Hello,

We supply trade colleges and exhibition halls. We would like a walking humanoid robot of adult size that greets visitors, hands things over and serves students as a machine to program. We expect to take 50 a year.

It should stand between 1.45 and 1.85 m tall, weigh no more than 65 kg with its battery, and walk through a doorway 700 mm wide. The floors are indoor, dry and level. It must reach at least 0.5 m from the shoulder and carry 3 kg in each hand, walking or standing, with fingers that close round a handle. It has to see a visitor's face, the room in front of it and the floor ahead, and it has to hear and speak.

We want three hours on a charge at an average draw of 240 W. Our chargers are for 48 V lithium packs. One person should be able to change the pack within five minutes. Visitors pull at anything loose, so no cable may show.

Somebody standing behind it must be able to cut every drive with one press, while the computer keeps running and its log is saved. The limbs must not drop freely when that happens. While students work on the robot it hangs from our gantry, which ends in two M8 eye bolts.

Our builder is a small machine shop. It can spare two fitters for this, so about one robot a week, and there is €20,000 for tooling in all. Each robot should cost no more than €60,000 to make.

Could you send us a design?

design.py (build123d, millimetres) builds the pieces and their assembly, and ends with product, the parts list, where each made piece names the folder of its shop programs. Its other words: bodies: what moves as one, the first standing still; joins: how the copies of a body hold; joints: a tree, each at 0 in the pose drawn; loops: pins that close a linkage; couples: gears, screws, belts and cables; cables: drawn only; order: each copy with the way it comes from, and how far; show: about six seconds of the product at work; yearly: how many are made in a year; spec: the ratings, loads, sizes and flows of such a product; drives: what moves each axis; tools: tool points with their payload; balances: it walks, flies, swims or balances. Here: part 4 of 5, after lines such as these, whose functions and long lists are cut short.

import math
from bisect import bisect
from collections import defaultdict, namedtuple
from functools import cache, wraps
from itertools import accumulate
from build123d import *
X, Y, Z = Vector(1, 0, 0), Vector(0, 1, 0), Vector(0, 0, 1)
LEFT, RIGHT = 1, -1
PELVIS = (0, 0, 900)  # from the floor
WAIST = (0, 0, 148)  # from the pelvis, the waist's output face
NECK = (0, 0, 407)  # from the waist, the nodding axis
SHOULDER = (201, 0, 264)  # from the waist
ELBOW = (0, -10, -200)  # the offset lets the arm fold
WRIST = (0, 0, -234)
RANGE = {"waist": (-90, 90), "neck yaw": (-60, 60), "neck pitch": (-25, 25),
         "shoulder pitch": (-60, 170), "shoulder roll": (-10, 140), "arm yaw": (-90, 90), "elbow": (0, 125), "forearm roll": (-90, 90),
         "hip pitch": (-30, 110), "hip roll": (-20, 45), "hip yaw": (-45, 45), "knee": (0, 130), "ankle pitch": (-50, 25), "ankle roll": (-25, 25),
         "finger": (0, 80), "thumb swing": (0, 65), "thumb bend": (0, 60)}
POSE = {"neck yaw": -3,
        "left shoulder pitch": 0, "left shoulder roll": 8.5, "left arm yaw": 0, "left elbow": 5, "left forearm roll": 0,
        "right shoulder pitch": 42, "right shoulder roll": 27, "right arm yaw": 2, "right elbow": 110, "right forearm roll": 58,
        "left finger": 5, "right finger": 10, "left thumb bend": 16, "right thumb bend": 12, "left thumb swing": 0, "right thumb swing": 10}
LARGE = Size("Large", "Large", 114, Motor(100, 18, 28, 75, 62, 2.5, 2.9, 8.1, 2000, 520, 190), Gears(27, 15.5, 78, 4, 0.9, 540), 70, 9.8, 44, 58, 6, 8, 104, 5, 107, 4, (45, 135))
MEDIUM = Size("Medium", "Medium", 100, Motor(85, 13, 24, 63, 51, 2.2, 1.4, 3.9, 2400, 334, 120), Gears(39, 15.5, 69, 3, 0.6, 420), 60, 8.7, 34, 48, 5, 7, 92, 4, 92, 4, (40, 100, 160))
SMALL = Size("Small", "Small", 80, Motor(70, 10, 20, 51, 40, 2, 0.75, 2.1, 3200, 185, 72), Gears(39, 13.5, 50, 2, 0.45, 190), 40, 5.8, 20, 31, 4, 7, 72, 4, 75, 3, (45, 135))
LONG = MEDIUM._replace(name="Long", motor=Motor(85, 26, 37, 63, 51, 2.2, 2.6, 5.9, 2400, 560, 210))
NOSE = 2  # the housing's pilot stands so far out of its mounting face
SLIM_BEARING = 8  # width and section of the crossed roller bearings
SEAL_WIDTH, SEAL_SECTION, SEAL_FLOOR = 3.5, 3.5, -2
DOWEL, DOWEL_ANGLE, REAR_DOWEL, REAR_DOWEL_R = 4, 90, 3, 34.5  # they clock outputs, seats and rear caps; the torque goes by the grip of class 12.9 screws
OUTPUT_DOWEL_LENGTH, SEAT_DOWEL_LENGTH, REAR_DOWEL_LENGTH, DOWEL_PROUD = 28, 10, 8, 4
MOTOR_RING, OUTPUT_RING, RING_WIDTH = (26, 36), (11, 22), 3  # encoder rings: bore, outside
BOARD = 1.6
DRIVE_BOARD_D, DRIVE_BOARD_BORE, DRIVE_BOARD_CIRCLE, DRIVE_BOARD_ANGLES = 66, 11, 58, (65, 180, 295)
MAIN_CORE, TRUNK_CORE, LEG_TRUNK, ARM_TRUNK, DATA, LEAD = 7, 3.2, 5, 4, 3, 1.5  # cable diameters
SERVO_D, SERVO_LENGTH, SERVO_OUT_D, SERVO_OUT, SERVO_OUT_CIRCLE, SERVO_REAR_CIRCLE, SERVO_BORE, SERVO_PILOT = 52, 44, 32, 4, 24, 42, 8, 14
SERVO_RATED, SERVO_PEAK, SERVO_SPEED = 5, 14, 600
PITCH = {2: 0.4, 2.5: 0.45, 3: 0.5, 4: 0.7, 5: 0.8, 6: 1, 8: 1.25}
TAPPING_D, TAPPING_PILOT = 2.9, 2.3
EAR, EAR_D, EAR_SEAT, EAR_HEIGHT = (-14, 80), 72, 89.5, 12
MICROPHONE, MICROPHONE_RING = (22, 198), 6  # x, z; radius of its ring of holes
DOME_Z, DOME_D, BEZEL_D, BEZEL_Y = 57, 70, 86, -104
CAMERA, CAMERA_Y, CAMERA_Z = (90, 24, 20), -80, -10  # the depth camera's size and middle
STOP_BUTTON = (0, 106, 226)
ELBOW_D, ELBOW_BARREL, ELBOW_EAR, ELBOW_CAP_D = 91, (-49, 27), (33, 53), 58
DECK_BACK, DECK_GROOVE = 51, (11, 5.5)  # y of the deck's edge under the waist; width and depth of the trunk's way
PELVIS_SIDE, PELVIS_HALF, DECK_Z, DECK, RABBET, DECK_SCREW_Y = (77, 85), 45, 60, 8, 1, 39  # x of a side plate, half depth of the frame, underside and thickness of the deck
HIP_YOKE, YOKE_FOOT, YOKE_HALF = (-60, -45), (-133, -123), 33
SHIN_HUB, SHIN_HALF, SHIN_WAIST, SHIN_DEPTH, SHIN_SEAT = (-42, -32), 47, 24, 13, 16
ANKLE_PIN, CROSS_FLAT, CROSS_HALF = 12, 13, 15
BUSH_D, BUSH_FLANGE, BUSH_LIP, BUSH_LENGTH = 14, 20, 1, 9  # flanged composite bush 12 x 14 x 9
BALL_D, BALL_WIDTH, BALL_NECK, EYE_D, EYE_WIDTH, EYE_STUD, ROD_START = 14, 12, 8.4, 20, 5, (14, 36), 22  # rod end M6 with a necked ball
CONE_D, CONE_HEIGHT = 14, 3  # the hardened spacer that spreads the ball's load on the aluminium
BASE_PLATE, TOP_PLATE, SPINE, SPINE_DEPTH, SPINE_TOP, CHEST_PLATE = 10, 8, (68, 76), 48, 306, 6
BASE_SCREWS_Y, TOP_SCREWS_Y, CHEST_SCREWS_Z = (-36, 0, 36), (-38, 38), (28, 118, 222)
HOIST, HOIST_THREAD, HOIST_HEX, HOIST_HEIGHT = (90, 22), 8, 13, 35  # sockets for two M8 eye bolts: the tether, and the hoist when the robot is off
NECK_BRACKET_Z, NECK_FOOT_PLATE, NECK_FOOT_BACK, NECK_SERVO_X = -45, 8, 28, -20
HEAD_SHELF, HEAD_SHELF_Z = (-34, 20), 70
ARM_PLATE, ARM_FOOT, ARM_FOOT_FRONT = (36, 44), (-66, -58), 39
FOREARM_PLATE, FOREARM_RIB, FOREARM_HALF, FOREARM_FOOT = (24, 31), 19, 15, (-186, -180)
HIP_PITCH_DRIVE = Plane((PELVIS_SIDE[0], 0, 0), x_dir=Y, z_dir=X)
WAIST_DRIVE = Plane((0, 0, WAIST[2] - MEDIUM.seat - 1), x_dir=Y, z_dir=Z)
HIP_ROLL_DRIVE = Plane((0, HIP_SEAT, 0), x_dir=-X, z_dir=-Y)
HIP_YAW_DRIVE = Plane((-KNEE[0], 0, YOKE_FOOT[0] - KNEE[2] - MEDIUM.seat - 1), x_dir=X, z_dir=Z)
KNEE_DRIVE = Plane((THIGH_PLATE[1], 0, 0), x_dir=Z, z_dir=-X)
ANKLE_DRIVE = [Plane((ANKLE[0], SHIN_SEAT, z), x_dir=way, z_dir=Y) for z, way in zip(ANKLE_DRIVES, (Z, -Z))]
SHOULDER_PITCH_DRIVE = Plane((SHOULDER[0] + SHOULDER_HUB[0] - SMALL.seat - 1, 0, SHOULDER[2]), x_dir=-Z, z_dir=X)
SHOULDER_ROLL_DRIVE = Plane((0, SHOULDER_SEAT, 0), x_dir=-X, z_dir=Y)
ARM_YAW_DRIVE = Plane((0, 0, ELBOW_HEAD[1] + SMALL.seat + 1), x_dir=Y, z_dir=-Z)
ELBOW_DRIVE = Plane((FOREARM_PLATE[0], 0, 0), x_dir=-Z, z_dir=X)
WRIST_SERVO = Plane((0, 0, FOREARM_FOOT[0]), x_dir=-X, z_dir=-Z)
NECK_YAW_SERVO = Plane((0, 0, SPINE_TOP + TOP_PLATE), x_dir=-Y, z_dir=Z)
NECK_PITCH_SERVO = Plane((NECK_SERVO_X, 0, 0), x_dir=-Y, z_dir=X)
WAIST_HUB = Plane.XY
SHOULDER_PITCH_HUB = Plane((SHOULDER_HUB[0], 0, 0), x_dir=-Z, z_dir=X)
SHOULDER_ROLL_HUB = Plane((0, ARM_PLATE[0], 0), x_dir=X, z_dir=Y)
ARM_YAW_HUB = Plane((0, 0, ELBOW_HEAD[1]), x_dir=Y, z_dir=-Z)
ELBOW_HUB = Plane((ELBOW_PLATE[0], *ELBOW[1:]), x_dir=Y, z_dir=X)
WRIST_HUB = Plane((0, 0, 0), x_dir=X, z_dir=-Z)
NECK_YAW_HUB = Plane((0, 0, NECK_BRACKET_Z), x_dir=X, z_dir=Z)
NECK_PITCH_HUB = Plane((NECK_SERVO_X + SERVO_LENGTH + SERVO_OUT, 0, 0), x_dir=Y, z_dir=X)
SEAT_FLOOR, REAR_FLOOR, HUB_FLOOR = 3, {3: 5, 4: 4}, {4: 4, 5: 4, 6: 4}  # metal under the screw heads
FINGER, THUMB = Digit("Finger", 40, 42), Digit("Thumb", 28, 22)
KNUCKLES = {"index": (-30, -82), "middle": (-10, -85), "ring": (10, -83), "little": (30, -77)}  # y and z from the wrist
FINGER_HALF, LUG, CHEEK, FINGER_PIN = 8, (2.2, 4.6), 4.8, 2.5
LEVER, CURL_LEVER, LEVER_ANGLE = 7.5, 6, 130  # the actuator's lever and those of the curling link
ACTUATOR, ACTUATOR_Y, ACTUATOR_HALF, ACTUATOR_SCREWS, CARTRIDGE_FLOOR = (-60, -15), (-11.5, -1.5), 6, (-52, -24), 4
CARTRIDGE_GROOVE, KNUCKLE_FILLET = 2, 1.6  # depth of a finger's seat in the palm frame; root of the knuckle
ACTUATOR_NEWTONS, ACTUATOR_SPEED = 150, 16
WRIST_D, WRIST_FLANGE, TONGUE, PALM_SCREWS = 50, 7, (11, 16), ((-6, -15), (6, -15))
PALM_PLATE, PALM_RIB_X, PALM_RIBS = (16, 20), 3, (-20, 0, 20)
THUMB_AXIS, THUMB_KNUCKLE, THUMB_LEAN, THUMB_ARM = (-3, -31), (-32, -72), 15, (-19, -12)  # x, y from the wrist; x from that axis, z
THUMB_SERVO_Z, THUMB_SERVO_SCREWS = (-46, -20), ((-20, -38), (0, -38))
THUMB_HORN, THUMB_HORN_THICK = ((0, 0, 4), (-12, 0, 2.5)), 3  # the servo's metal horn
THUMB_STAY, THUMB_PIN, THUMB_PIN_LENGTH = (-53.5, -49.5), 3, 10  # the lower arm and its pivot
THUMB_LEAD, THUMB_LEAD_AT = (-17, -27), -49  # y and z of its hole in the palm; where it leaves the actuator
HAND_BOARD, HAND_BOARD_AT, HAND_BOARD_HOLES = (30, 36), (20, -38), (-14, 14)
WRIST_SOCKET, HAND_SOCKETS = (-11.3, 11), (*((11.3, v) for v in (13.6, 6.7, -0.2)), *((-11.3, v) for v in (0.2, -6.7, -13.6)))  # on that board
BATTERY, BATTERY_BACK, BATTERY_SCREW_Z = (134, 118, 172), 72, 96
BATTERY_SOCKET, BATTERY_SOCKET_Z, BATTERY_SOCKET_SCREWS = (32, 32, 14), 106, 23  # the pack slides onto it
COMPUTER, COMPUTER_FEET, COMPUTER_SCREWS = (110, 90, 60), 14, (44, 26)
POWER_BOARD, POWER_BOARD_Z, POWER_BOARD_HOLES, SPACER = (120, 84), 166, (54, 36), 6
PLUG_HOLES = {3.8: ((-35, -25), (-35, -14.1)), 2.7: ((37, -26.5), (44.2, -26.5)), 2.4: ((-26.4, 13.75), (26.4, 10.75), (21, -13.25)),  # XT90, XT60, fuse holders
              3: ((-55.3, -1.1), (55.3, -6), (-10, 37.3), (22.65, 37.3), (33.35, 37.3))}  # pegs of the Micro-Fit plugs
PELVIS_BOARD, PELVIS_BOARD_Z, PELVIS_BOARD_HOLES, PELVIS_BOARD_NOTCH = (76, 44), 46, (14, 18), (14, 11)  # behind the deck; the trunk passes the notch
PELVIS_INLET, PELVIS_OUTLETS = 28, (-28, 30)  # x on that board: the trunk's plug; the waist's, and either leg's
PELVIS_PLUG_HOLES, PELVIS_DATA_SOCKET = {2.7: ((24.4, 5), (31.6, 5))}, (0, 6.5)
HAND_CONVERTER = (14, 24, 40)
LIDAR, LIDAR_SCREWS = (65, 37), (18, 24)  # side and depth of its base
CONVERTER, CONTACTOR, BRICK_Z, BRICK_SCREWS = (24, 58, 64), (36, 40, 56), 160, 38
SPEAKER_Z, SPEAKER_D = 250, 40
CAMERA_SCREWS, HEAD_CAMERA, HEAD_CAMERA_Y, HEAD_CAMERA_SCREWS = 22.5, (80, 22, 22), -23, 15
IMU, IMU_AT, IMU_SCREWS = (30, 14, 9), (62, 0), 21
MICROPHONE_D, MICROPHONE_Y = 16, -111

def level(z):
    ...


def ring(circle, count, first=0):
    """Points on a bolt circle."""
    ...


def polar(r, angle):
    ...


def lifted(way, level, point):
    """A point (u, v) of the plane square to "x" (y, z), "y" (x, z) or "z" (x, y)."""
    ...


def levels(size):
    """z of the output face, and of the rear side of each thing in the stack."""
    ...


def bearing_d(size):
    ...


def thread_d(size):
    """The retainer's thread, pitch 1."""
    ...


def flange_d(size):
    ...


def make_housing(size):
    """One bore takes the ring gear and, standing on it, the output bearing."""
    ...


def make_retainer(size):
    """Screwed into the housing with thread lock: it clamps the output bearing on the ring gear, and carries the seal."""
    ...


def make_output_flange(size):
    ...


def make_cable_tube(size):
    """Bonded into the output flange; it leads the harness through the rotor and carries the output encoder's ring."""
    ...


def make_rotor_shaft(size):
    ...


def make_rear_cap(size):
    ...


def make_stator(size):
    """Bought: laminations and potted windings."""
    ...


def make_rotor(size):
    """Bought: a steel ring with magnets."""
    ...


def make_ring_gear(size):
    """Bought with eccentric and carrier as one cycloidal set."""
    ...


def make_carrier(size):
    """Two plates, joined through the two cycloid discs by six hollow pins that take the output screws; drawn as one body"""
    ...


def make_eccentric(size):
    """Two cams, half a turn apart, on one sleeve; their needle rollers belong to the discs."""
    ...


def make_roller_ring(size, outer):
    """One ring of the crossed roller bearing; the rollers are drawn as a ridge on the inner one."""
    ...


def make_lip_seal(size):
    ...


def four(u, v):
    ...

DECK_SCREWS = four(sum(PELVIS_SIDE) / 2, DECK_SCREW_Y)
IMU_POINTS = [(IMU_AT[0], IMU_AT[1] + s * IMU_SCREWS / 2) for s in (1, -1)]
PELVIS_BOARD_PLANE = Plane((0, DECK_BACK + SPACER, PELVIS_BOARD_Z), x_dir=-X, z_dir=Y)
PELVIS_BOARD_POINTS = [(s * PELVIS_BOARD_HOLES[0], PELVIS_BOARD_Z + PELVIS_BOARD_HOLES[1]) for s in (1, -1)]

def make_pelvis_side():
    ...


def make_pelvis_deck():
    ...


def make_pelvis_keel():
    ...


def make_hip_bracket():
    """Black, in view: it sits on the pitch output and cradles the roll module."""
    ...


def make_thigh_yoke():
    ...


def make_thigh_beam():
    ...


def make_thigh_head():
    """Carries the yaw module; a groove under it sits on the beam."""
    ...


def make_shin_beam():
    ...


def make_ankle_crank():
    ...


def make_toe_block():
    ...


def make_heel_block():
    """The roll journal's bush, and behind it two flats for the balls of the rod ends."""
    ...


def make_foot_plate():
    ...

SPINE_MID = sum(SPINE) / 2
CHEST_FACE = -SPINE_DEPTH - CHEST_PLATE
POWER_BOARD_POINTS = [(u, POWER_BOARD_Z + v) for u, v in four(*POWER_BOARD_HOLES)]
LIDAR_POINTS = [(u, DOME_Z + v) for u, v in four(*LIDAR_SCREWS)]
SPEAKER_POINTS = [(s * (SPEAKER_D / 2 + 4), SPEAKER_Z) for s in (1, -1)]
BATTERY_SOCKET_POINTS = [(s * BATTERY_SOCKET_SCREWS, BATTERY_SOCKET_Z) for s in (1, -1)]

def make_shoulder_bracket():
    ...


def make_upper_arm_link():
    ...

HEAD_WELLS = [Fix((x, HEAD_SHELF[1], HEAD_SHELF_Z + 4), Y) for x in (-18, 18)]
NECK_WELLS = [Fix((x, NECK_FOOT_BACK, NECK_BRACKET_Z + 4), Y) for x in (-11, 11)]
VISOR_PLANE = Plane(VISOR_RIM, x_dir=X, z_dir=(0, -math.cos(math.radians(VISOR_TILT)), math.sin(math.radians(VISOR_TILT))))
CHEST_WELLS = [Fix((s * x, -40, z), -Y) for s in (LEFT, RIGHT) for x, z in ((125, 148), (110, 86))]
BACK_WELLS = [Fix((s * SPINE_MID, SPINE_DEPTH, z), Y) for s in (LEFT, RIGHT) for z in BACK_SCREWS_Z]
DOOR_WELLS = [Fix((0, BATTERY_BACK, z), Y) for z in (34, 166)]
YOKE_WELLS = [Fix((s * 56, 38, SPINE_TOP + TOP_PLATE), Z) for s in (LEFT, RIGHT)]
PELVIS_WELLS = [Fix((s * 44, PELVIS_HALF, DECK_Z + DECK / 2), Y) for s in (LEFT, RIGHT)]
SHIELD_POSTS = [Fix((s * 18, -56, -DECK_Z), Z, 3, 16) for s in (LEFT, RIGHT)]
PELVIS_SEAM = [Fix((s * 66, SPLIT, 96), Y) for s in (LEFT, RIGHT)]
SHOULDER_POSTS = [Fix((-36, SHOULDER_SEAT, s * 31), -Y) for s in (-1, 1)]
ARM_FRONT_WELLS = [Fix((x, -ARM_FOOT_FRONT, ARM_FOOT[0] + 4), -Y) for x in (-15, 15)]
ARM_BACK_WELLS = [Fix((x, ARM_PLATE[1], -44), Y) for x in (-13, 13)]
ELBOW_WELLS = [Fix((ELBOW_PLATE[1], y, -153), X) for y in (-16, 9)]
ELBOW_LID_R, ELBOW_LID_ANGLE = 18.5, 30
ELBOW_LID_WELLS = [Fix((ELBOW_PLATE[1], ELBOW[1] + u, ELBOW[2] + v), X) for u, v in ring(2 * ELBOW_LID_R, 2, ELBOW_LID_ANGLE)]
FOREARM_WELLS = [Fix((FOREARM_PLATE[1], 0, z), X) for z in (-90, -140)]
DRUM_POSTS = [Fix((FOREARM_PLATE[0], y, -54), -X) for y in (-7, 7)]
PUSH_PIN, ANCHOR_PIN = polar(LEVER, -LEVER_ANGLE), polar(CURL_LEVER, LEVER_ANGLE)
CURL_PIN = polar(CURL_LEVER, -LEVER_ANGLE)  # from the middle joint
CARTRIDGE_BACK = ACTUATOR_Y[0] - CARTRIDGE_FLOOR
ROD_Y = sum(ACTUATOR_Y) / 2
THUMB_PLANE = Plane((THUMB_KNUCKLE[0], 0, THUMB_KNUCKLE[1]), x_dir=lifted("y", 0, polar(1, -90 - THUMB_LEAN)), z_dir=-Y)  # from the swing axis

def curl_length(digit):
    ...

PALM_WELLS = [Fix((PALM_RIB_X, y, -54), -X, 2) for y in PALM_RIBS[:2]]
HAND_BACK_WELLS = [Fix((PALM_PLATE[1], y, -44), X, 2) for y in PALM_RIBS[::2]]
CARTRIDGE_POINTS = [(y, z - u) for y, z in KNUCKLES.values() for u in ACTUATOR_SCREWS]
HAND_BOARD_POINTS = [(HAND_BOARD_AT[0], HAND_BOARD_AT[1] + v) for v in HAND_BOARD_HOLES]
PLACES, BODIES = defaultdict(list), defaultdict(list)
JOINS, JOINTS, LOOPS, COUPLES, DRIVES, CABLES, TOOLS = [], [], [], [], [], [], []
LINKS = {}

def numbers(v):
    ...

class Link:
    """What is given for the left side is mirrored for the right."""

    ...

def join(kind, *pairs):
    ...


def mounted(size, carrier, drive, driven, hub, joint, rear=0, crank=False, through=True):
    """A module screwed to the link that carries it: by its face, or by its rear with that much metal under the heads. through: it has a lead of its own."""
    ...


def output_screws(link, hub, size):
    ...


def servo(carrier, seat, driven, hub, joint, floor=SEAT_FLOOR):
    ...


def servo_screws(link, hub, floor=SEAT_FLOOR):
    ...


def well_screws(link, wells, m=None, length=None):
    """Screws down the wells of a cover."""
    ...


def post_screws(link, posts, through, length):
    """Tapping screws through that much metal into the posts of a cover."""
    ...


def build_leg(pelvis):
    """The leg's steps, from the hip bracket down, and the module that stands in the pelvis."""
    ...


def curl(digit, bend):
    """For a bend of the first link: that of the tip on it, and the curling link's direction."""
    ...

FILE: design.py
def build_digit(base, name, digit, limits, bend):
    """One digit on its own frame: the actuator pushes the first link, and a crossed link curls the tip."""
    tip_bend, lean = curl(digit, bend)
    first = base.hinge(name, name, (0, 0, 0), Z, limits, bend)
    tip = first.hinge(name + " tip", name + " tip", (digit.first, 0, 0), Z, angle=tip_bend)
    tie = base.hinge(name + " link", name + " link", (*ANCHOR_PIN, 0), Z, angle=lean)
    plunger = Link(name + " rod", base.place * Pos(polar(LEVER, bend - LEVER_ANGLE)[0] - PUSH_PIN[0], 0, 0))
    JOINTS.append({"name": plunger.name, "type": "slide", "on": base.name, "moves": plunger.name, "at": numbers(base.point((ACTUATOR[1], ROD_Y, 0))), "axis": numbers(base.way(X))})
    LOOPS.append({"between": [tie.name, tip.name], "at": numbers(tip.point((*CURL_PIN, 0))), "axis": numbers(base.way(Z))})
    LOOPS.append({"between": [plunger.name, first.name], "type": "slot", "at": numbers(first.point((*PUSH_PIN, 0))), "axis": numbers(base.way(Z)), "along": numbers(base.way(Y))})
    frame, actuator = base.put("Knuckle frame"), [base.put("Finger actuator case"), plunger.put("Finger actuator rod")]
    cheeks, end, link = first.put(f"{digit.name} link"), tip.put(f"{digit.name} tip"), tie.put(f"{digit.name} curl link")
    cushion = first.put(f"{digit.name} pad", Plane((0, 7, 0), x_dir=X, z_dir=Y))
    long = [first.put("Finger pin long", Plane((*p, -FINGER_HALF))) for p in ((0, 0), PUSH_PIN, (digit.first, 0))]
    anchor, curler = base.put("Finger pin short", Plane((*ANCHOR_PIN, -4))), tie.put("Finger pin short", Plane((curl_length(digit), 0, -4)))
    join("press", *((pin, cheeks) for pin in long), (anchor, frame), (curler, link))
    join("glue", (cushion, cheeks))
    lever = LEVER * math.sin(math.radians(LEVER_ANGLE)) / 1000
    DRIVES.append({"joint": name, "by": actuator, "rated": round(ACTUATOR_NEWTONS * lever, 2), "peak": round(1.5 * ACTUATOR_NEWTONS * lever, 2), "speed": round(math.degrees(ACTUATOR_SPEED / LEVER))})
    return [{"put": [frame]}, base.step(actuator, Y, 30), base.step(link, Y, 15), base.step(anchor, Z, 15), tip.step(end, X, 15), base.step(curler, Z, 15),
            first.step(cheeks, -Y, 30), base.step(long, Z, 20), first.step(cushion, Y, 10)]


def build_hand(hand):
    side = hand.hand.lower()
    steps = [{"put": [hand.put(f"{hand.hand} palm frame")]}]
    for finger, (y, z) in KNUCKLES.items():
        base = hand.at(Plane((PALM_PLATE[0] + CARTRIDGE_GROOVE + CARTRIDGE_BACK, y, z), x_dir=-Z, z_dir=Y * hand.side))
        steps += hand.group(f"{side} {finger} finger", build_digit(base, f"{side} {finger} finger", FINGER, RANGE["finger"], POSE[f"{side} finger"]), -X, 40)
    steps.append(hand.screws(2, 8, [(PALM_PLATE[1], *p) for p in CARTRIDGE_POINTS], X))
    steps += [hand.fit("Hand board", -X, 10, Plane((PALM_RIB_X, *HAND_BOARD_AT), x_dir=-Y * hand.side, z_dir=-X)), hand.screws(2, 5, [(PALM_RIB_X - BOARD, *p) for p in HAND_BOARD_POINTS], -X)]
    swing = hand.axis("thumb swing", "thumb base", (*THUMB_AXIS, 0), Z)
    parts = [Link(hand.name, hand.place * Pos(hand.mirrored((*THUMB_AXIS, 0)))).put("Thumb servo case"), swing.put("Thumb servo output", Plane.XY)]
    DRIVES.append({"joint": swing.joint["name"], "by": parts, "rated": 0.6, "peak": 1.2, "speed": 150})
    steps += [hand.step(parts, -X, 20), hand.screws(2, 16, [(PALM_RIB_X - 12, *p) for p in THUMB_SERVO_SCREWS], -X),
              hand.fit(f"{hand.hand} palm cover", -X, 40), well_screws(hand, PALM_WELLS)]
    base = swing.at(Plane(THUMB_PLANE.origin, x_dir=THUMB_PLANE.x_dir, z_dir=THUMB_PLANE.z_dir * hand.side))
    swing.base = swing.put("Thumb base", Plane.XY)
    thumb = [{"put": [swing.base]}, *base.group(f"{side} thumb", build_digit(base, f"{side} thumb", THUMB, RANGE["thumb bend"], POSE[f"{side} thumb bend"]), X, 50),
             base.screws(2, 8, [(u, CARTRIDGE_BACK - 1.5, 0) for u in ACTUATOR_SCREWS], -Y)]
    return steps, thumb, swing


def build_arm(torso):
    """The arm's steps, and its side of the spine with the pitch module."""
    name = torso.hand
    shoulder = torso.axis("shoulder pitch", "shoulder", SHOULDER, -X)
    arm = shoulder.axis("shoulder roll", "upper arm", (0, 0, 0), -Y)
    elbow = arm.axis("arm yaw", "elbow link", (0, 0, 0), Z, centre=ARM_YAW_DRIVE.origin)
    forearm = elbow.axis("elbow", "forearm", ELBOW, -X)
    hand = forearm.axis("forearm roll", "hand", WRIST, -Z)
    side = [{"put": [torso.put("Spine plate", Plane.XY)]}, *mounted(SMALL, torso, SHOULDER_PITCH_DRIVE, shoulder, SHOULDER_PITCH_HUB, shoulder.joint, rear=REAR_FLOOR[3])]
    steps = [shoulder.fit("Shoulder bracket", X, 20, Plane((0, 0, 0), x_dir=X, z_dir=Z * shoulder.side)), output_screws(shoulder, SHOULDER_PITCH_HUB, SMALL),
             *mounted(SMALL, shoulder, SHOULDER_ROLL_DRIVE, arm, SHOULDER_ROLL_HUB, arm.joint),
             shoulder.fit(f"{name} shoulder cap", -Y, 120), post_screws(shoulder, SHOULDER_POSTS, SMALL.seat, 16)]
    cover = elbow.put(f"{name} elbow cover")
    upper = [{"put": [arm.put("Upper arm link")]}, *mounted(SMALL, arm, ARM_YAW_DRIVE, elbow, ARM_YAW_HUB, elbow.joint, rear=ARM_FOOT[1] - ARM_FOOT[0]),
             elbow.fit(f"{name} elbow link", -Z, 10), output_screws(elbow, ARM_YAW_HUB, SMALL),
             elbow.path(cover, Vector(0, -3, -19), Vector(4, -5, 0), -Z * 110), well_screws(elbow, ELBOW_WELLS)]
    barrel = forearm.put("Elbow drum", Plane.XY)
    cap = forearm.put("Elbow cap", Plane((ELBOW_BARREL[0] + 2, 0, 0), z_dir=-X))
    join("glue", (cap, barrel))
    lower = [{"put": [forearm.put("Forearm link", Plane.XY)]}, *servo(forearm, WRIST_SERVO, hand, WRIST_HUB, hand.joint, FOREARM_FOOT[1] - FOREARM_FOOT[0]), *mounted(SMALL, forearm, ELBOW_DRIVE, elbow, ELBOW_HUB, forearm.joint),
             forearm.fit("Hand converter", -X, 20, Plane.XY), forearm.screws(3, 8, [(FOREARM_RIB - 3, *f.at[1:]) for f in FOREARM_WELLS], -X),
             forearm.step(barrel, -X, 90), forearm.step(cap, -X, 10), post_screws(forearm, DRUM_POSTS, FOREARM_PLATE[1] - FOREARM_PLATE[0], 16),
             forearm.path(forearm.put(f"{name} forearm sleeve"), -Z * 100, -Y * 8.4, -Z * 120), well_screws(forearm, FOREARM_WELLS), hand.fit("Wrist flange", -Z, 10, Plane.XY), servo_screws(hand, WRIST_HUB)]
    palm, thumb, swing = build_hand(hand)
    pivot = swing.put("Thumb pin", Plane((0, 0, THUMB_STAY[0] + 0.2)))
    join("press", (pivot, swing.base))
    palm += [{"group": swing.name, "steps": thumb}, swing.path("@" + swing.name, Z * (THUMB_HORN_THICK + 0.2), -X * 40), swing.screws(2, 8, [(0, 0, THUMB_ARM[1])], Z),
             hand.path(pivot, -Z * (THUMB_PIN_LENGTH + 0.4), -Y * 20)]
    lower += [*hand.group(hand.name, palm, -Z, 30), hand.screws(3, 8, [(PALM_PLATE[1], *p) for p in PALM_SCREWS], X), hand.fit(f"{name} hand back", X, 20), well_screws(hand, HAND_BACK_WELLS)]
    upper += [*elbow.group(forearm.name, lower, -X, 120), output_screws(elbow, ELBOW_HUB, SMALL),
              elbow.fit("Elbow lid", X, 20, Plane((ELBOW_EAR[1], *ELBOW[1:]), x_dir=lifted("x", 0, polar(1, ELBOW_LID_ANGLE)), z_dir=X)), well_screws(elbow, ELBOW_LID_WELLS)]
    steps += [*arm.group(arm.name, upper, Y, 160), output_screws(arm, SHOULDER_ROLL_HUB, SMALL),
              arm.fit(f"{name} arm front cover", -Y, 70), well_screws(arm, ARM_FRONT_WELLS) | {"travel": 40}, arm.fit(f"{name} arm back cover", Y, 70), well_screws(arm, ARM_BACK_WELLS)]
    TOOLS.append({"on": f"{name} palm cover-1", "at": numbers(hand.point((-13, 0, -55))), "payload_kg": 3})
    return side, steps


def build_head(torso):
    """The servo that stands on the top plate, and the steps of neck and head."""
    neck = torso.axis("neck yaw", "neck", NECK, Z, paired=False)
    head = neck.axis("neck pitch", "head", (0, 0, 0), X, paired=False)
    skull, nape, visor = head.put("Head shell"), head.put("Head back"), head.put("Visor", VISOR_PLANE)
    pods = [head.put("Ear pod", Plane((s * EAR_SEAT, *EAR), z_dir=X * s)) for s in (LEFT, RIGHT)]
    join("glue", (visor, skull), (nape, skull), *((pod, skull) for pod in pods))
    frame = [neck.fit("Neck bracket", Z, 10), servo_screws(neck, NECK_YAW_HUB, NECK_FOOT_PLATE), *servo(neck, NECK_PITCH_SERVO, head, NECK_PITCH_HUB, head.joint),
             head.fit("Head frame", X, 10), servo_screws(head, NECK_PITCH_HUB), neck.fit("Neck sleeve", Z, 150), well_screws(neck, NECK_WELLS)]
    face = [head.fit("Stereo camera", Z, 10, Plane((0, HEAD_CAMERA_Y, HEAD_SHELF_Z + 8))), head.screws(3, 10, [(s * HEAD_CAMERA_SCREWS, HEAD_CAMERA_Y, HEAD_SHELF_Z + 12) for s in (1, -1)], Z),
            *head.group("skull", [{"put": [skull]}, head.step(nape, Y, 20)], Z, 160), well_screws(head, HEAD_WELLS), head.step(visor, VISOR_PLANE.z_dir, 30), head.step(pods[0], X, 10), head.step(pods[1], -X, 10)]
    return servo(torso, NECK_YAW_SERVO, neck, NECK_YAW_HUB, neck.joint), frame, face


def build_robot():
    pelvis = Link("pelvis", Pos(PELVIS))
    BODIES[pelvis.name] = []
    sides, legs = zip(*(build_leg(Link(pelvis.name, pelvis.place, s)) for s in (LEFT, RIGHT)))
    torso = pelvis.axis("waist", "torso", WAIST, Z, paired=False)
    spines, arms = zip(*(build_arm(Link(torso.name, torso.place, s)) for s in (LEFT, RIGHT)))
    neck_servo, neck, head = build_head(torso)
    top, x, face = DECK_Z + DECK, SPINE[1], Plane((0, CHEST_FACE, 0), x_dir=X, z_dir=-Y)
    steps = [{"put": [pelvis.put("Pelvis keel")]},
             *pelvis.group("left pelvis side", sides[0], Z, 140), *pelvis.group("right pelvis side", sides[1], Z, 140), pelvis.screws(5, 16, [(*p, -top) for p in DECK_SCREWS], -Z),
             *pelvis.group("pelvis deck", [{"put": [pelvis.put("Pelvis deck")]}, *mounted(MEDIUM, pelvis, WAIST_DRIVE, torso, WAIST_HUB, torso.joint, rear=REAR_FLOOR[4], through=False)], Z, 20),
             pelvis.screws(5, 16, [(*p, top) for p in DECK_SCREWS], Z),
             pelvis.fit("Inertial unit", Z, 10, Plane((*IMU_AT, top), x_dir=Y, z_dir=Z)), pelvis.screws(3, 10, [(*p, top + 4) for p in IMU_POINTS], Z), *legs[0], *legs[1],
             pelvis.step([pelvis.put("Board spacer", Plane((u, DECK_BACK, v), z_dir=Y)) for u, v in PELVIS_BOARD_POINTS], Y, 10), pelvis.fit("Pelvis board", Y, 20, PELVIS_BOARD_PLANE),
             pelvis.screws(3, 14, [(u, DECK_BACK + SPACER + BOARD, v) for u, v in PELVIS_BOARD_POINTS], Y),
             pelvis.fit("Pelvis shield", -Y, 120), post_screws(pelvis, SHIELD_POSTS, 4, 13),
             pelvis.fit("Pelvis back", Y, 120), well_screws(pelvis, PELVIS_WELLS), well_screws(pelvis, PELVIS_SEAM, TAPPING_D, 13),
             torso.fit("Base plate", Z, 10), output_screws(torso, WAIST_HUB, MEDIUM), torso.fit("Depth camera", -Y, 40, Plane((0, CAMERA_Y, CAMERA_Z))),
             torso.screws(3, 16, [(s * CAMERA_SCREWS, CAMERA_Y + 4, BASE_PLATE) for s in (1, -1)], Z)]
    for s, spine, brick in zip((LEFT, RIGHT), spines, ("Converter", "Contactor")):
        spine += [torso.fit(brick, X * s, 10, Plane((s * x, 0, BRICK_Z), x_dir=Z, z_dir=X * s)), torso.screws(4, 10, [(s * (x + 3), 0, BRICK_Z + k * BRICK_SCREWS) for k in (1, -1)], X * s)]
        steps += [*torso.group(f"spine with {brick.lower()}", spine, X * s, 20), torso.screws(5, 16, [(s * x, y, BASE_PLATE / 2) for y in BASE_SCREWS_Y], X * s)]
    roof = SPINE_TOP + TOP_PLATE
    lid = [{"put": [torso.put("Top plate")]}, *neck_servo, torso.fit("Computer", -Z, 10, level(SPINE_TOP)), torso.screws(3, 14, [(*p, roof) for p in four(*COMPUTER_SCREWS)], Z),
           torso.step([torso.put("Hoist socket", Plane((s * HOIST[0], HOIST[1], roof))) for s in (LEFT, RIGHT)], Z, 20)]
    front = [{"put": [torso.put("Chest plate")]}, torso.fit("Lidar", -Y, 10, face.shift_origin((0, CHEST_FACE, DOME_Z))), torso.screws(3, 8, [(u, CHEST_FACE + SEAT_FLOOR, v) for u, v in LIDAR_POINTS], Y),
             torso.step([torso.put("Board spacer", face.shift_origin((u, CHEST_FACE, v))) for u, v in POWER_BOARD_POINTS], -Y, 10),
             torso.fit("Power board", -Y, 10, face.shift_origin((0, CHEST_FACE, POWER_BOARD_Z)).offset(SPACER)), torso.screws(3, 14, [(u, CHEST_FACE - SPACER - BOARD, v) for u, v in POWER_BOARD_POINTS], -Y),
             torso.fit("Battery socket", -Y, 30), torso.screws(3, 8, [(u, CHEST_FACE - 3, v) for u, v in BATTERY_SOCKET_POINTS], -Y),
             torso.fit("Speaker", -Y, 10, face.shift_origin((0, CHEST_FACE, SPEAKER_Z))), torso.screws(3, 8, [(u, CHEST_FACE - 3, v) for u, v in SPEAKER_POINTS], -Y)]
    steps += [*torso.group("top plate", lid, Z, 90), torso.screws(5, 16, [(s * SPINE_MID, y, roof) for s in (1, -1) for y in TOP_SCREWS_Y], Z),
              *torso.group("chest plate", front, -Y, 60), torso.screws(4, 14, [(s * SPINE_MID, CHEST_FACE, z) for s in (1, -1) for z in CHEST_SCREWS_Z], -Y), *neck]
    chest, belly, bezel = torso.put("Chest shell"), torso.put("Belly shell"), torso.put("Dome bezel", Plane((0, BEZEL_Y + 6, DOME_Z), z_dir=-Y))
    microphones = [torso.put("Microphone", Plane((s * MICROPHONE[0], MICROPHONE_Y, MICROPHONE[1]), z_dir=Y)) for s in (LEFT, RIGHT)]
    back, yoke, yoke_back = (torso.put(piece) for piece in ("Back shell", "Yoke cover", "Yoke back"))
    sides, flanks = ([torso.put(f"{hand} {piece}") for hand in ("Left", "Right")] for piece in ("chest side", "flank"))
    join("glue", (belly, chest), (bezel, belly), *((part, chest) for part in (*microphones, *sides)), *((side, belly) for side in sides), flanks, *((flank, back) for flank in flanks), (yoke, yoke_back))
    button = Plane(STOP_BUTTON, z_dir=Y)
    steps += [*arms[0], *arms[1],
              *torso.group("back", [{"put": [back]}, *(torso.step(flank, -Z, 20) for flank in flanks), torso.fit("Emergency stop button", Y, 50, button), torso.fit("Stop button nut", -Y, 40, button.offset(-9))], Y, 140), well_screws(torso, BACK_WELLS),
              *torso.group("chest", [{"put": [chest]}, torso.step(sides[0], X, 20), torso.step(sides[1], -X, 20), torso.step(belly, -Z, 100), torso.step(bezel, -Y, 15), torso.step(microphones, Y, 10)], -Y, 160), well_screws(torso, CHEST_WELLS, TAPPING_D, 13),
              *torso.group("yoke", [{"put": [yoke_back]}, torso.step(yoke, -Y, 10)], Z, 260), well_screws(torso, YOKE_WELLS), *head,
              torso.fit("Battery", Y, 180), torso.screws(4, 10, [(s * SPINE_MID, SPINE_DEPTH + 3, BATTERY_SCREW_Z) for s in (1, -1)], Y), torso.fit("Battery door", Y, 50), well_screws(torso, DOOR_WELLS)]
    for joint in JOINTS:
        joint.pop("motor", None)
    return steps


ORDER = build_robot()


def copies(name, piece):
    return [place * piece for place in PLACES[name]]


# ---------------------------------------------------------------- pieces

AL6061, AL7075 = "aluminium 6061-T6", "aluminium 7075-T6"
WHITE, GREY, ANODISED = "#e9e5dc paint", "#74767a paint", "black anodised aluminium"


def made(material, finish, *names, **more):
    return {name: {"folder": name.lower().replace(" ", "_"), "material": material, "finish": finish, **more} for name in names}


def pairs(*names):
    return [f"{hand} {name}" for name in names for hand in ("Left", "Right")]


def bought(unit, material, finish, grams, **more):
    return {"bought": unit, "material": material, "finish": finish, "grams": grams, **more}


def threads(m, points, way, depth, male=False, pitch=None):
    return [{"male": male, "d": m, "pitch": pitch or PITCH[m], "from": numbers(p), "to": numbers(Vector(p) + way * depth)} for p in points]


def motor_pieces(size):
    """What depends on the motor's length."""
    n, motor = size.name, size.motor
    engine = f"frameless brushless motor {motor.d} x {motor.stack}, bore {motor.bore}, 48 V, {motor.rated} N m rated, {motor.peak} N m peak"
    return {
        **made(AL7075, ANODISED, f"{n} housing", threads=threads(thread_d(size), [(0, 0, NOSE)], -Z, NOSE + 2, pitch=1)),
        **made(AL7075, "aluminium", f"{n} rotor shaft"),
        **made(AL6061, "aluminium", f"{n} cable tube"),
        f"{n} motor stator": bought(engine, "copper", "copper", motor.stator_grams),
        f"{n} motor rotor": bought(engine, "steel", "steel", motor.rotor_grams)}


def module_pieces(size):
    n, at, gears = size.name, levels(size), size.gears
    reducer = f"cycloidal reducer set {gears.ratio}:1, {bearing_d(size)} x {gears.width}, {gears.ratio + 1} rollers {gears.roller} on {gears.pin_circle}, hollow eccentric"
    bearing = f"slim crossed roller bearing {size.bearing_bore} x {bearing_d(size)} x {SLIM_BEARING}, {size.bearing_kn} kN"
    return {
        **motor_pieces(size),
        **made(AL7075, "aluminium", f"{n} bearing retainer", threads=threads(thread_d(size), [(0, 0, NOSE)], -Z, NOSE + 1.6, True, 1)),
        **made(AL7075, "aluminium", f"{n} output flange"),
        **made(AL6061, ANODISED, f"{n} rear cap"),
        f"{n} reducer ring gear": bought(reducer, "steel", "blackened steel", round(gears.grams * 0.28)),
        f"{n} reducer carrier": bought(reducer, "steel", "steel", round(gears.grams * 0.69), threads=threads(size.out_screw, [(*p, at.bearing) for p in ring(size.out_circle, 6)], -Z, gears.width - 1.5)),
        f"{n} reducer eccentric": bought(reducer, "steel", "steel", 11),
        f"{n} output bearing outer ring": bought(bearing, "steel", "steel", round(size.bearing_bore * 0.8)),
        f"{n} output bearing inner ring": bought(bearing, "steel", "steel", round(size.bearing_bore * 0.9)),
        f"{n} lip seal": bought(f"lip seal {flange_d(size)} x {flange_d(size) + 2 * SEAL_SECTION:g} x {SEAL_WIDTH}", "rubber NBR", "black rubber", 2)}


SERVO = f"hollow servo actuator {SERVO_D} mm, strain wave 50:1, 48 V, {SERVO_RATED} N m, CAN"
ACTUATOR_UNIT = f"micro linear servo actuator 12 V, {ACTUATOR_NEWTONS} N, 10 mm stroke"
THUMB_SERVO = "micro servo 12 V, metal gears, steel horn, rear bearing, 0.6 N m"
ROD_END = "rod end M6, male, high misalignment ball"
STOP = "compact emergency stop button 22 mm, 38 mm head, twist release, 2 NC, 60 V 2 A"

PIECES = {
    **module_pieces(LARGE), **module_pieces(MEDIUM), **module_pieces(SMALL), **motor_pieces(LONG),
    **made(AL7075, ANODISED, "Pelvis side", "Pelvis deck", "Pelvis keel", "Thigh yoke", "Thigh head", "Thigh beam", *pairs("hip bracket", "shin beam"), "Ankle crank", "Toe block", "Heel block", "Foot plate",
           "Shoulder bracket", "Upper arm link", *pairs("elbow link"), "Forearm link", "Wrist flange", "Knuckle frame"),
    **made(AL6061, ANODISED, "Base plate", "Spine plate", "Top plate", "Chest plate", "Neck bracket", "Head frame", *pairs("palm frame")),
    **made(AL7075, "aluminium", "Upper tie rod", "Lower tie rod", "Finger curl link", "Thumb curl link"),
    **made(AL6061, WHITE, "Finger link", "Thumb link"),
    **made("alloy steel 42CrMo4", "steel", "Ankle cross"),
    **made("ABS", WHITE, "Head shell", "Head back", "Ear pod", "Neck sleeve", "Yoke cover", "Yoke back", "Chest shell", "Belly shell", "Back shell", "Battery door", "Dome bezel", "Pelvis shield", "Pelvis back", "Knee ear", "Elbow drum", "Elbow cap", "Elbow lid",
           *pairs("chest side", "flank", "hip cover", "hip back cover", "thigh inner shell", "thigh outer shell", "shin inner shell", "shin outer shell", "shoe",
                  "shoulder cap", "arm front cover", "arm back cover", "elbow cover", "forearm sleeve", "hand back")),
    **made("ABS", GREY, *pairs("knee guard")),
    **made("ABS", "black plastic", *pairs("palm cover"), "Thumb base", "Finger tip", "Thumb tip", "Hip lead cap"),
    **made("PC", "#0b0c10 plastic", "Visor"),
    **made("rubber", "black rubber", "Sole", "Finger pad", "Thumb pad"),
    **made("FR4", "green plastic", "Drive board", "Power board", "Pelvis board", "Hand board"),
    "Rotor bearing outer ring": {"bought": "BEARING 6802"}, "Rotor bearing inner ring": {"bought": "BEARING 6802"},
    "Motor encoder ring": bought(f"optical encoder ring {MOTOR_RING[0]} x {MOTOR_RING[1]} x {RING_WIDTH}, reflective absolute code on aluminium", "aluminium", "aluminium", 4),
    "Output encoder ring": bought(f"encoder ring magnet {OUTPUT_RING[0]} x {OUTPUT_RING[1]} x {RING_WIDTH}, diametric, NdFeB N35SH", "steel", "nickel", 6),
    **{f"Grommet {d}": bought(f"cable grommet, bore {d}, for a hole of {DRIVE_BOARD_BORE} in {BOARD}", "silicone", "black rubber", 0.4) for d in (ARM_TRUNK, LEG_TRUNK)},
    "Output dowel": {"bought": f"ISO2338 {DOWEL}x{OUTPUT_DOWEL_LENGTH}"}, "Seat dowel": {"bought": f"ISO2338 {DOWEL}x{SEAT_DOWEL_LENGTH}"}, "Rear dowel": {"bought": f"ISO2338 {REAR_DOWEL}x{REAR_DOWEL_LENGTH}"},
    "Thumb pin": {"bought": f"ISO2338 {THUMB_PIN}x{THUMB_PIN_LENGTH}"},
    "Servo actuator case": bought(SERVO, "aluminium", ANODISED, 270, threads=threads(3, [(*p, 0) for p in ring(SERVO_REAR_CIRCLE, 4, 45)], Z, 7)),
    "Servo actuator output": bought(SERVO, "steel", "blackened steel", 50, threads=threads(3, [(*p, SERVO_LENGTH + SERVO_OUT) for p in ring(SERVO_OUT_CIRCLE, 4, 45)], -Z, 7)),
    "Finger actuator case": bought(ACTUATOR_UNIT, "aluminium", ANODISED, 19, threads=threads(2, [(u, ACTUATOR_Y[0], 0) for u in ACTUATOR_SCREWS], Y, 3.2)),
    "Finger actuator rod": bought(ACTUATOR_UNIT, "steel", "steel", 1.4),
    "Thumb servo case": bought(THUMB_SERVO, "aluminium", ANODISED, 24),
    "Thumb servo output": bought(THUMB_SERVO, "steel", "steel", 3.5, threads=threads(2, [(0, 0, THUMB_ARM[0] + THUMB_HORN_THICK)], -Z, 6)),
    "Rod end": bought(ROD_END, "steel", "zinc steel", 14, threads=threads(6, [(0, 0, -EYE_STUD[0])], -Z, EYE_STUD[1] - EYE_STUD[0], True)),
    "Rod end ball": bought(ROD_END, "steel", "steel", 8),
    "Cone spacer": bought(f"conical spacer for rod ends 6 x {CONE_D} x {CONE_HEIGHT}, hardened", "steel", "blackened steel", 2),
    "Hoist socket": bought(f"hexagon spacer M{HOIST_THREAD} x {HOIST_HEIGHT}, male and female, class 8.8", "steel", "zinc steel", 38,
                           threads=threads(HOIST_THREAD, [(0, 0, 0)], -Z, 10, True) + threads(HOIST_THREAD, [(0, 0, HOIST_HEIGHT)], -Z, 16)),
    "Ankle bush": bought(f"flanged composite bush {ANKLE_PIN} x {BUSH_D} x {BUSH_LENGTH}, flange {BUSH_FLANGE}", "steel", "steel", 4),
    "Ankle pin": {"bought": f"ISO2338 {ANKLE_PIN}x{2 * SHIN_WAIST}"},
    "Finger pin long": {"bought": f"ISO2338 {FINGER_PIN}x{2 * FINGER_HALF}"}, "Finger pin short": {"bought": f"ISO2338 {FINGER_PIN}x{FINGER_HALF}"},
    "Lock nut M6": {"bought": "ISO4035 M6"},
    "Board spacer": bought(f"spacer sleeve 3.2 x 6 x {SPACER}", "PA6", "black plastic", 0.2),
    "Battery": bought("lithium battery pack 13S4P 48 V 20 Ah, 90 A, with BMS, thermistor, 80 A fuse, 10 A standby outlet, power button, charge socket and blind-mate contacts, in a metal case",
                      "aluminium", "dark grey paint", 5250, threads=threads(3, [f.at for f in DOOR_WELLS], -Y, 7)),
    "Battery socket": bought("floating blind-mate battery socket, 2 x 100 A and 4 x 10 A, with leads", "PA6", "black plastic", 30),
    "Hand converter": bought("DC converter 48 V to 12 V, 2 A, current-limited, with supply and CAN looped through", "aluminium", "aluminium", 28),
    "Computer": bought("embedded AI computer 12 V 60 W with fan, 6 CAN, Ethernet, USB", "aluminium", "dark grey paint", 870, threads=threads(3, [(*p, 0) for p in four(*COMPUTER_SCREWS)], -Z, 8)),
    "Converter": bought("DC converter 48 V to 12 V, 10 A", "aluminium", "aluminium", 190),
    "Contactor": bought("DC contactor 100 A, coil 48 V", "PA6", "black plastic", 180),

    "Lidar": bought("dome lidar 12 V 6.5 W, 360 x 59 degrees, Ethernet", "aluminium", "#0b0c10 plastic", 265, threads=threads(3, [(*p, 0) for p in four(*LIDAR_SCREWS)], Z, 7)),
    "Depth camera": bought("depth camera 90 mm, USB 5 V 3 W", "aluminium", "#0b0c10 plastic", 72, threads=threads(3, [(s * CAMERA_SCREWS, 4, CAMERA[2] / 2) for s in (1, -1)], -Z, 7)),
    "Stereo camera": bought("stereo camera 60 mm base, USB 5 V 2 W", "aluminium", "black plastic", 60),
    "Inertial unit": bought("inertial measuring unit 5 V, CAN", "aluminium", "dark grey paint", 12),
    "Speaker": bought(f"speaker {SPEAKER_D} mm 4 ohm 3 W", "steel", "black plastic", 35),
    "Microphone": bought("digital microphone module 16 mm, 5 V", "ABS", "black plastic", 2),
    "Emergency stop button": bought(STOP, "PA6", "#c0281e plastic", 45, threads=threads(22, [(0, 0, 0)], -Z, 14, True, 1)),
    "Stop button nut": bought("panel nut M22 x 1", "PA6", "black plastic", 2, threads=threads(22, [(0, 0, 0)], Z, 5, pitch=1)),
    **{name: {"bought": name.replace("Screw", "ISO4762")} for name in PLACES if name.startswith("Screw")},
    **{name: {"bought": name.replace("Tapping screw", "TAPPING")} for name in PLACES if name.startswith("Tapping")}}


# ---------------------------------------------------------------- harness
#
# Rails
#   48 V battery (13S4P, 39 to 54.6 V, 90 A peak, own BMS and 80 A fuse). The button on the pack switches both its outlets; it is charged in place. It slides onto the socket in the chest plate.
#   48 V standby: the pack's second outlet, fused there with 10 A -> power board -> converter -> 12 V, fused 8 A: computer and lidar.
#   48 V drives: pack -> contactor -> power board, and straight back to the pack (2 x 10 mm2): 40 A to the pelvis board (2 x 4 mm2), 15 A to each arm (2 x 1.5 mm2), 5 A to the neck.
#     Pelvis board: 20 A to each leg (2 x 2.5 mm2), 10 A to the waist, and 5 V, 0.5 A for the inertial unit. The controller keeps each limb's mean current under its fuse.
#     Each forearm makes its hand's 12 V, limited to 2 A, from the arm's 48 V.
#     Start: 5 ohms charge the rail. The boards wake at 30 V and idle on 0.8 A in all, which leaves the rail 4 V under the pack; then the contactor closes.
#   5 V: the computer's USB ports for cameras and microphones; 12, 5 and 3.3 V are made on each drive board.
# Stop
#   The button's two NC contacts feed the contactor's coil and the precharge, so it cuts all 37 drives. There are no brakes. A drive board that isn't enabled
#   (stop, no supply, or a rail driven over 58 V) shorts its windings by three switches that the turning motor itself keeps on: the robot sinks, damped. It is hung by its hoist sockets when off.
# Loads
#   21 frameless motors (14, 20 and 30 A peak): each on the three-phase bridge of its own drive board, by leads inside the module.
#   42 encoder rings, read from the motor side of that board: the rotor's optically, so that the output's is the only magnet there.
#   Each module is built with its own lead (48 V, CAN): loose fine-stranded PTFE cores in a braid, soldered to the board, gripped by its grommet, and drawn through the hollow shaft, where they twist.
#   Its keyed plugs are fitted on the bench; on the robot they go into the next module's window. At thigh yoke and elbow two such leads meet in a plug pair. The waist is built with the trunk in it.
#     power board -> pelvis board -> hip pitch -> hip roll -> hip yaw -> knee -> upper ankle -> lower ankle; pelvis board -> waist, inertial unit
#     power board -> shoulder pitch -> shoulder roll -> arm yaw -> elbow -> hand converter -> forearm servo, hand board -> five actuators and the thumb servo
#   Six CAN FD buses from the computer: each leg, each arm, waist with inertial unit, neck with power board.
#   Neck servos, stereo camera, lidar, depth camera, microphones, speaker and the fan: from the computer.

BEND = 3.1  # diameters


def cable(d, *runs):
    """A cable through corners, each run (link, points...) on one link; every corner is rounded."""
    stops = [(link.name, link.point(p)) for link, *points in runs for p in points]
    ways = [(b - a).normalized() for (_, a), (_, b) in zip(stops, stops[1:])]
    through = [(*stops[0], ways[0])]
    for (name, p), a, b in zip(stops[1:], ways, ways[1:]):
        back = BEND * d * math.tan(math.radians(a.get_angle(b)) / 2)
        through += [(name, p - a * back, a), (name, p + b * back, b)]
    through.append((*stops[-1], ways[-1]))
    CABLES.append({"d": d, "finish": "black rubber", "through": [[name, numbers(p), numbers(way)] for name, p, way in through]})


def rim_socket(drive, size, across=0):
    return drive.from_local_coords((DRIVE_BOARD_D / 2, across, levels(size).end - 6))


def middle_socket(drive, size):
    return drive.from_local_coords((0, 0, levels(size).end - 4))


def wire_side(side):
    word = "left " if side == LEFT else "right "
    pelvis, torso = (Link(n, LINKS[n].place, side) for n in ("pelvis", "torso"))
    hip, yoke, thigh, shin, shoulder, arm, elbow, forearm, hand, thumb = (
        LINKS[word + n] for n in ("hip", "thigh yoke", "thigh", "shin", "shoulder", "upper arm", "elbow link", "forearm", "hand", "thumb base"))
    a, b = Vector(PELVIS_OUTLETS[1], PELVIS_PLUG_Y, PELVIS_BOARD_Z - PELVIS_BOARD[1] / 2), rim_socket(HIP_PITCH_DRIVE, LARGE)
    cable(LEG_TRUNK, (pelvis, a, a - Z * 8, (42, 72, -8), b + Y * 41, b))
    b = rim_socket(HIP_ROLL_DRIVE, LONG)
    cable(LEG_TRUNK, (pelvis, middle_socket(HIP_PITCH_DRIVE, LARGE)), (hip, (-55.3, 0, 0), (-55.3, b.Y, 0), b))
    front = HIP_YOKE[0] - LEG_TRUNK
    cable(LEG_TRUNK, (hip, middle_socket(HIP_ROLL_DRIVE, LONG)), (yoke, (0, front, 0), (0, front, -76), (0, 0, -76)), (thigh, middle_socket(HIP_YAW_DRIVE, MEDIUM)))
    cable(PLUG_PAIR, (yoke, (0, front, -26), (0, front, -48)))
    a, b = rim_socket(HIP_YAW_DRIVE, MEDIUM) + Z * 2, rim_socket(KNEE_DRIVE, LARGE) - X * 3.6
    cable(LEG_TRUNK, (thigh, a, a + X * 32, b + Z * 60, b))
    b = rim_socket(ANKLE_DRIVE[0], SMALL)
    cable(LEG_TRUNK, (thigh, middle_socket(KNEE_DRIVE, LARGE)), (shin, (-47, 0, 0), (-47, 0, -36), (-44, -34, -68), b + Z * 27, b))
    a, b = middle_socket(ANKLE_DRIVE[0], SMALL), rim_socket(ANKLE_DRIVE[1], SMALL)
    cable(ARM_TRUNK, (shin, a, a - Y * 16, (-34, -55.5, -186), (-34, -51, -271), b - Z * 22, b))
    b = rim_socket(SHOULDER_PITCH_DRIVE, SMALL)
    cable(ARM_TRUNK, (torso, (58, PLUG_Y, 188), (88, PLUG_Y, 188), (85, -36, 210), b - Z * 21, b))
    b = rim_socket(SHOULDER_ROLL_DRIVE, SMALL) - Y * 0.5
    cable(ARM_TRUNK, (torso, middle_socket(SHOULDER_PITCH_DRIVE, SMALL)), (shoulder, (-45.5, 0, 0), (-45.5, b.Y, 0), b))
    b = rim_socket(ARM_YAW_DRIVE, SMALL) - Z
    cable(ARM_TRUNK, (shoulder, middle_socket(SHOULDER_ROLL_DRIVE, SMALL)), (arm, (0, 48.5, 0), (0, 48.5, b.Z), b))
    cable(ARM_TRUNK, (arm, middle_socket(ARM_YAW_DRIVE, SMALL)), (elbow, (0, 0, -151.5), (45, -3, -152.5), (45, *ELBOW[1:])), (forearm, middle_socket(ELBOW_DRIVE, SMALL)))
    cable(PLUG_PAIR, (elbow, (45, -5, -166), (45, -8, -186)))
    a = rim_socket(ELBOW_DRIVE, SMALL)
    face = FOREARM_RIB - HAND_CONVERTER[0]
    cable(ARM_TRUNK, (forearm, a, a - Z * 40, (-22, 0, -104), (face, 0, -104)))
    cable(DATA, (forearm, (face, -6, -127), (-10, -6, -127), (-4.7, 0, -165), WRIST_SERVO.from_local_coords((4.7, 0, 2))))
    over = lambda u, v: Vector(PALM_RIB_X - BOARD - 4.5, HAND_BOARD_AT[0] - side * u, HAND_BOARD_AT[1] + v)
    b = over(*WRIST_SOCKET)
    cable(DATA, (forearm, (face, 6, -127), (-9, 6, -127), (0, 0, -165), WRIST_SERVO.from_local_coords((0, 0, 2))), (hand, (0, 0, -6), (b.X, 14, -16), b))
    bend, swing, *fingers = sorted((over(*p) for p in HAND_SOCKETS), key=lambda p: (p.Y, -p.Z))
    for (knuckle_y, knuckle_z), b, aside in zip(KNUCKLES.values(), fingers, (3, -5, -3, 3)):
        cable(LEAD, (hand, (8, knuckle_y, knuckle_z - ACTUATOR[0]), (8, knuckle_y, -11.5), (b.X, b.Y + aside, -11.5), b + Y * aside + Z * 6, b))
    cable(LEAD, (hand, (swing.X, THUMB_AXIS[1] + 34, swing.Z), swing))
    y, z = THUMB_LEAD
    cable(LEAD, (thumb, *(THUMB_PLANE.from_local_coords((THUMB_LEAD_AT, v, 0)) for v in (ACTUATOR_Y[1], 5.5))), (hand, (-15.5, y - 2, z), (-10.4, y + 3, z), (-10.4, 5, z), bend))


def wire_robot():
    pelvis, torso, neck, head = (LINKS[n] for n in ("pelvis", "torso", "neck", "head"))
    under, over, window = SPINE_TOP - COMPUTER_FEET - COMPUTER[2], SPINE_TOP - COMPUTER_FEET, 215  # z of the computer's faces and of the way over the power board
    face = -CONTACTOR[1] / 2
    low, high = (BATTERY_SOCKET_Z + s * 3.6 for s in (-1, 1))  # the pack's minus and plus at its socket
    minus, plus = (POWER_BOARD_Z + v for _, v in PLUG_HOLES[3.8])  # and at the power board's inlet
    cable(MAIN_CORE, (torso, (-BATTERY_SOCKET[0] / 2, -65, high), (-96, -65, high), (-96, 0, high), (-96, 0, BRICK_Z - CONTACTOR[2] / 2)))
    cable(MAIN_CORE, (torso, (-96, face, plus), (-96, PLUG_Y, plus), (-58, PLUG_Y, plus)))
    cable(MAIN_CORE, (torso, (-58, PLUG_Y, minus), (-100, PLUG_Y, minus), (-100, PLUG_Y, 94), (-BATTERY_SOCKET[0] / 2, -65, low)))
    cable(DATA, (torso, (-96, face, 162), (-96, PLUG_Y, 162), (-58, PLUG_Y, 162)))  # the contactor's coil, and the standby core
    cable(5, (torso, (58, PLUG_Y, 160), (90, PLUG_Y, 160), (90, -CONVERTER[1] / 2, 160)))
    data = PELVIS_BOARD_Z + PELVIS_DATA_SOCKET[1]
    top, groove, y = PELVIS_BOARD_Z + PELVIS_BOARD[1] / 2, DECK_Z + DECK_GROOVE[1] / 2, PELVIS_PLUG_Y
    for s in (1, -1):  # the trunk's two cores
        x, plug = s * 3.4, -PELVIS_INLET + s * 3.6
        cable(TRUNK_CORE, (torso, (41 - x, PLUG_Y, 126), (41 - x, PLUG_Y - x, 15), (x, PLUG_Y - x, 15), (s * 1.8, 1.4, 14)),
              (pelvis, (s * 1.8, 1.4, groove), (x, 30, groove), (x, 73 + x, groove), (plug + 12, 70 + x, 90), (plug + 14, 64, 108 + x), (plug - 1, y + 1, 104 + x), (plug, y + 1, top)))
    cable(DATA, (torso, (36, -30, under), (36, -30, window), (50, -88, window), (50, -84, 100), (50, -60, 21), (0, -60, 21), (0, -40, 15), (0, -1.9, 14)),
          (pelvis, (0, -1.9, groove), (0, 76, groove), (0, 76, data), (0, y + 2, data)))
    b = rim_socket(WAIST_DRIVE, MEDIUM)
    cable(ARM_TRUNK, (pelvis, (-PELVIS_OUTLETS[0], y, top), (-PELVIS_OUTLETS[0], y, 108), (8, 68, 102), (6, 66, b.Z), b))
    cable(DATA, (pelvis, (IMU_AT[0], IMU[0] / 2, b.Z), (IMU_AT[0], 55, b.Z), (56, 64, 36), (5, 78, 28), (5, y + 2, 28)))
    cable(4, (torso, (28, PLUG_Y, 205), (28, PLUG_Y, window + 3), (28, -24, window + 3), (28, -24, under)))
    cable(DATA, (torso, (0, STOP_BUTTON[1] - 38, STOP_BUTTON[2]), (0, 52, STOP_BUTTON[2]), (-10, 30, window), (-10, PLUG_Y, window), (-10, PLUG_Y, 205)))
    cable(4, (torso, (-LIDAR[0] / 2, -76, 70), (-48, -76, 70), (-40, -95, 125), (6, -95, window), (6, -30, window), (6, -30, under)))
    cable(DATA, (torso, (-40, CAMERA_Y + CAMERA[1] / 2, CAMERA_Z), (-40, -58, CAMERA_Z), (-42, -58, 80), (-32, -92, 122), (12, -92, window), (12, -30, window), (12, -30, under)))
    cable(DATA, (torso, (0, CHEST_FACE - 6, SPEAKER_Z - SPEAKER_D / 2), (0, CHEST_FACE - 6, window), (0, -36, window), (0, -36, under)))
    for s, x in ((LEFT, 19), (RIGHT, -30)):
        cable(DATA, (torso, (s * MICROPHONE[0], MICROPHONE_Y + 5, MICROPHONE[1]), (s * MICROPHONE[0], -99, MICROPHONE[1]), (x, -84, window), (x, -36, window), (x, -36, under)))
    cable(DATA, (torso, (0, -5, over), NECK_YAW_SERVO.from_local_coords((5, 0, 2))))
    cable(DATA, (torso, NECK_YAW_SERVO.from_local_coords((0, -1.7, 2))), (neck, (-1.7, 0, -31.5), (-1.7, -32, -31.5), (-34, -32, -12), (-34, -5, 0), NECK_PITCH_SERVO.from_local_coords((5, 0, 2))))
    cable(DATA, (torso, (1.7, 0, over)), (neck, (1.7, 0, -31.5), (1.7, -36, -31.5), (-39, -34, -6), (-39, 0, 0)),
          (head, (41, 0, 0), (41, 0, HEAD_SHELF_Z + 19), (20, 0, HEAD_SHELF_Z + 19), (20, HEAD_CAMERA_Y + HEAD_CAMERA[1] / 2, HEAD_SHELF_Z + 19)))
    for side in (LEFT, RIGHT):
        wire_side(side)


PLUG_Y = CHEST_FACE - SPACER - BOARD - 5.4  # of the plugs on the power board's edges
PELVIS_PLUG_Y, PLUG_PAIR = DECK_BACK + SPACER + BOARD + 3, 8
wire_robot()

LEG_AXES = ("hip pitch", "hip roll", "hip yaw", "knee", "ankle pitch", "ankle roll")


def leg_at(side, *angles):
    return {f"{side} {axis}": angle for axis, angle in zip(LEG_AXES, angles or [0] * len(LEG_AXES))}


def grip(angle):
    return {f"left {finger} finger": angle for finger in KNUCKLES}


SHOW = (({"right arm yaw": 35, "right forearm roll": -20, "neck yaw": -25, "neck pitch": 8, "left shoulder pitch": 50, "left shoulder roll": 14, "left elbow": 35}, 1.4),
        ({"right arm yaw": -15, "right forearm roll": 15, "right shoulder roll": 25, "right elbow": -15, "waist": 25, "neck yaw": 25, "neck pitch": 14,
          "left elbow": 70, "left arm yaw": -15, "left forearm roll": 50, "left thumb swing": 55}, 1.4),
        ({"right arm yaw": 20, "right shoulder pitch": 30, "waist": -10, "neck yaw": 0, "neck pitch": 0, **grip(48), **leg_at("left", 45, 10, 15, 70, -20, 10)}, 1.2),
        ({"right arm yaw": -10, "waist": 10, **leg_at("left"), **leg_at("right", 35, 6, 10, 60, 12, -8)}, 1.2),
        ({"right arm yaw": 15, "waist": 0, **leg_at("right")}, 0.9))


if __name__ == "__main__":
    assembly = Compound(children=[
        *copies("Large housing", make_housing(LARGE)),  # Large housing
        *copies("Large bearing retainer", make_retainer(LARGE)),  # Large bearing retainer
        *copies("Large output flange", make_output_flange(LARGE)),  # Large output flange
        *copies("Large rotor shaft", make_rotor_shaft(LARGE)),  # Large rotor shaft
        *copies("Large cable tube", make_cable_tube(LARGE)),  # Large cable tube
        *copies("Large rear cap", make_rear_cap(LARGE)),  # Large rear cap
        *copies("Large motor stator", make_stator(LARGE)),  # Large motor stator
        *copies("Large motor rotor", make_rotor(LARGE)),  # Large motor rotor
        *copies("Large reducer ring gear", make_ring_gear(LARGE)),  # Large reducer ring gear
        *copies("Large reducer carrier", make_carrier(LARGE)),  # Large reducer carrier
        *copies("Large reducer eccentric", make_eccentric(LARGE)),  # Large reducer eccentric
        *copies("Large output bearing outer ring", make_roller_ring(LARGE, outer=True)),  # Large output bearing outer ring
        *copies("Large output bearing inner ring", make_roller_ring(LARGE, outer=False)),  # Large output bearing inner ring
        *copies("Large lip seal", make_lip_seal(LARGE)),  # Large lip seal
        *copies("Medium housing", make_housing(MEDIUM)),  # Medium housing
        *copies("Medium bearing retainer", make_retainer(MEDIUM)),  # Medium bearing retainer
        *copies("Medium output flange", make_output_flange(MEDIUM)),  # Medium output flange
        *copies("Medium rotor shaft", make_rotor_shaft(MEDIUM)),  # Medium rotor shaft
        *copies("Medium cable tube", make_cable_tube(MEDIUM)),  # Medium cable tube
        *copies("Medium rear cap", make_rear_cap(MEDIUM)),  # Medium rear cap
        *copies("Medium motor stator", make_stator(MEDIUM)),  # Medium motor stator
        *copies("Medium motor rotor", make_rotor(MEDIUM)),  # Medium motor rotor
        *copies("Medium reducer ring gear", make_ring_gear(MEDIUM)),  # Medium reducer ring gear
        *copies("Medium reducer carrier", make_carrier(MEDIUM)),  # Medium reducer carrier
        *copies("Medium reducer eccentric", make_eccentric(MEDIUM)),  # Medium reducer eccentric
        *copies("Medium output bearing outer ring", make_roller_ring(MEDIUM, outer=True)),  # Medium output bearing outer ring
        *copies("Medium output bearing inner ring", make_roller_ring(MEDIUM, outer=False)),  # Medium output bearing inner ring
        *copies("Medium lip seal", make_lip_seal(MEDIUM)),  # Medium lip seal
        *copies("Small housing", make_housing(SMALL)),  # Small housing
        *copies("Small bearing retainer", make_retainer(SMALL)),  # Small bearing retainer
        *copies("Small output flange", make_output_flange(SMALL)),  # Small output flange
        *copies("Small rotor shaft", make_rotor_shaft(SMALL)),  # Small rotor shaft
        *copies("Small cable tube", make_cable_tube(SMALL)),  # Small cable tube
        *copies("Small rear cap", make_rear_cap(SMALL)),  # Small rear cap
        *copies("Small motor stator", make_stator(SMALL)),  # Small motor stator
        *copies("Small motor rotor", make_rotor(SMALL)),  # Small motor rotor
        *copies("Small reducer ring gear", make_ring_gear(SMALL)),  # Small reducer ring gear
        *copies("Small reducer carrier", make_carrier(SMALL)),  # Small reducer carrier
        *copies("Small reducer eccentric", make_eccentric(SMALL)),  # Small reducer eccentric
        *copies("Small output bearing outer ring", make_roller_ring(SMALL, outer=True)),  # Small output bearing outer ring
        *copies("Small output bearing inner ring", make_roller_ring(SMALL, outer=False)),  # Small output bearing inner ring
        *copies("Small lip seal", make_lip_seal(SMALL)),  # Small lip seal
        *copies("Long housing", make_housing(LONG)),  # Long housing
        *copies("Long rotor shaft", make_rotor_shaft(LONG)),  # Long rotor shaft
        *copies("Long cable tube", make_cable_tube(LONG)),  # Long cable tube
        *copies("Long motor stator", make_stator(LONG)),  # Long motor stator
        *copies("Long motor rotor", make_rotor(LONG)),  # Long motor rotor
        *copies("Pelvis side", make_pelvis_side()),  # Pelvis side
        *copies("Pelvis deck", make_pelvis_deck()),  # Pelvis deck
        *copies("Pelvis keel", make_pelvis_keel()),  # Pelvis keel
        *copies("Thigh yoke", make_thigh_yoke()),  # Thigh yoke
        *copies("Thigh head", make_thigh_head()),  # Thigh head
        *copies("Thigh beam", make_thigh_beam()),  # Thigh beam
        *copies("Left hip bracket", make_hip_bracket(LEFT)),  # Left hip bracket
        *copies("Right hip bracket", make_hip_bracket(RIGHT)),  # Right hip bracket
        *copies("Left shin beam", make_shin_beam(LEFT)),  # Left shin beam
        *copies("Right shin beam", make_shin_beam(RIGHT)),  # Right shin beam
        *copies("Ankle crank", make_ankle_crank()),  # Ankle crank
        *copies("Toe block", make_toe_block()),  # Toe block
        *copies("Heel block", make_heel_block()),  # Heel block
        *copies("Foot plate", make_foot_plate()),  # Foot plate
        *copies("Shoulder bracket", make_shoulder_bracket()),  # Shoulder bracket
        *copies("Upper arm link", make_upper_arm_link()),  # Upper arm link
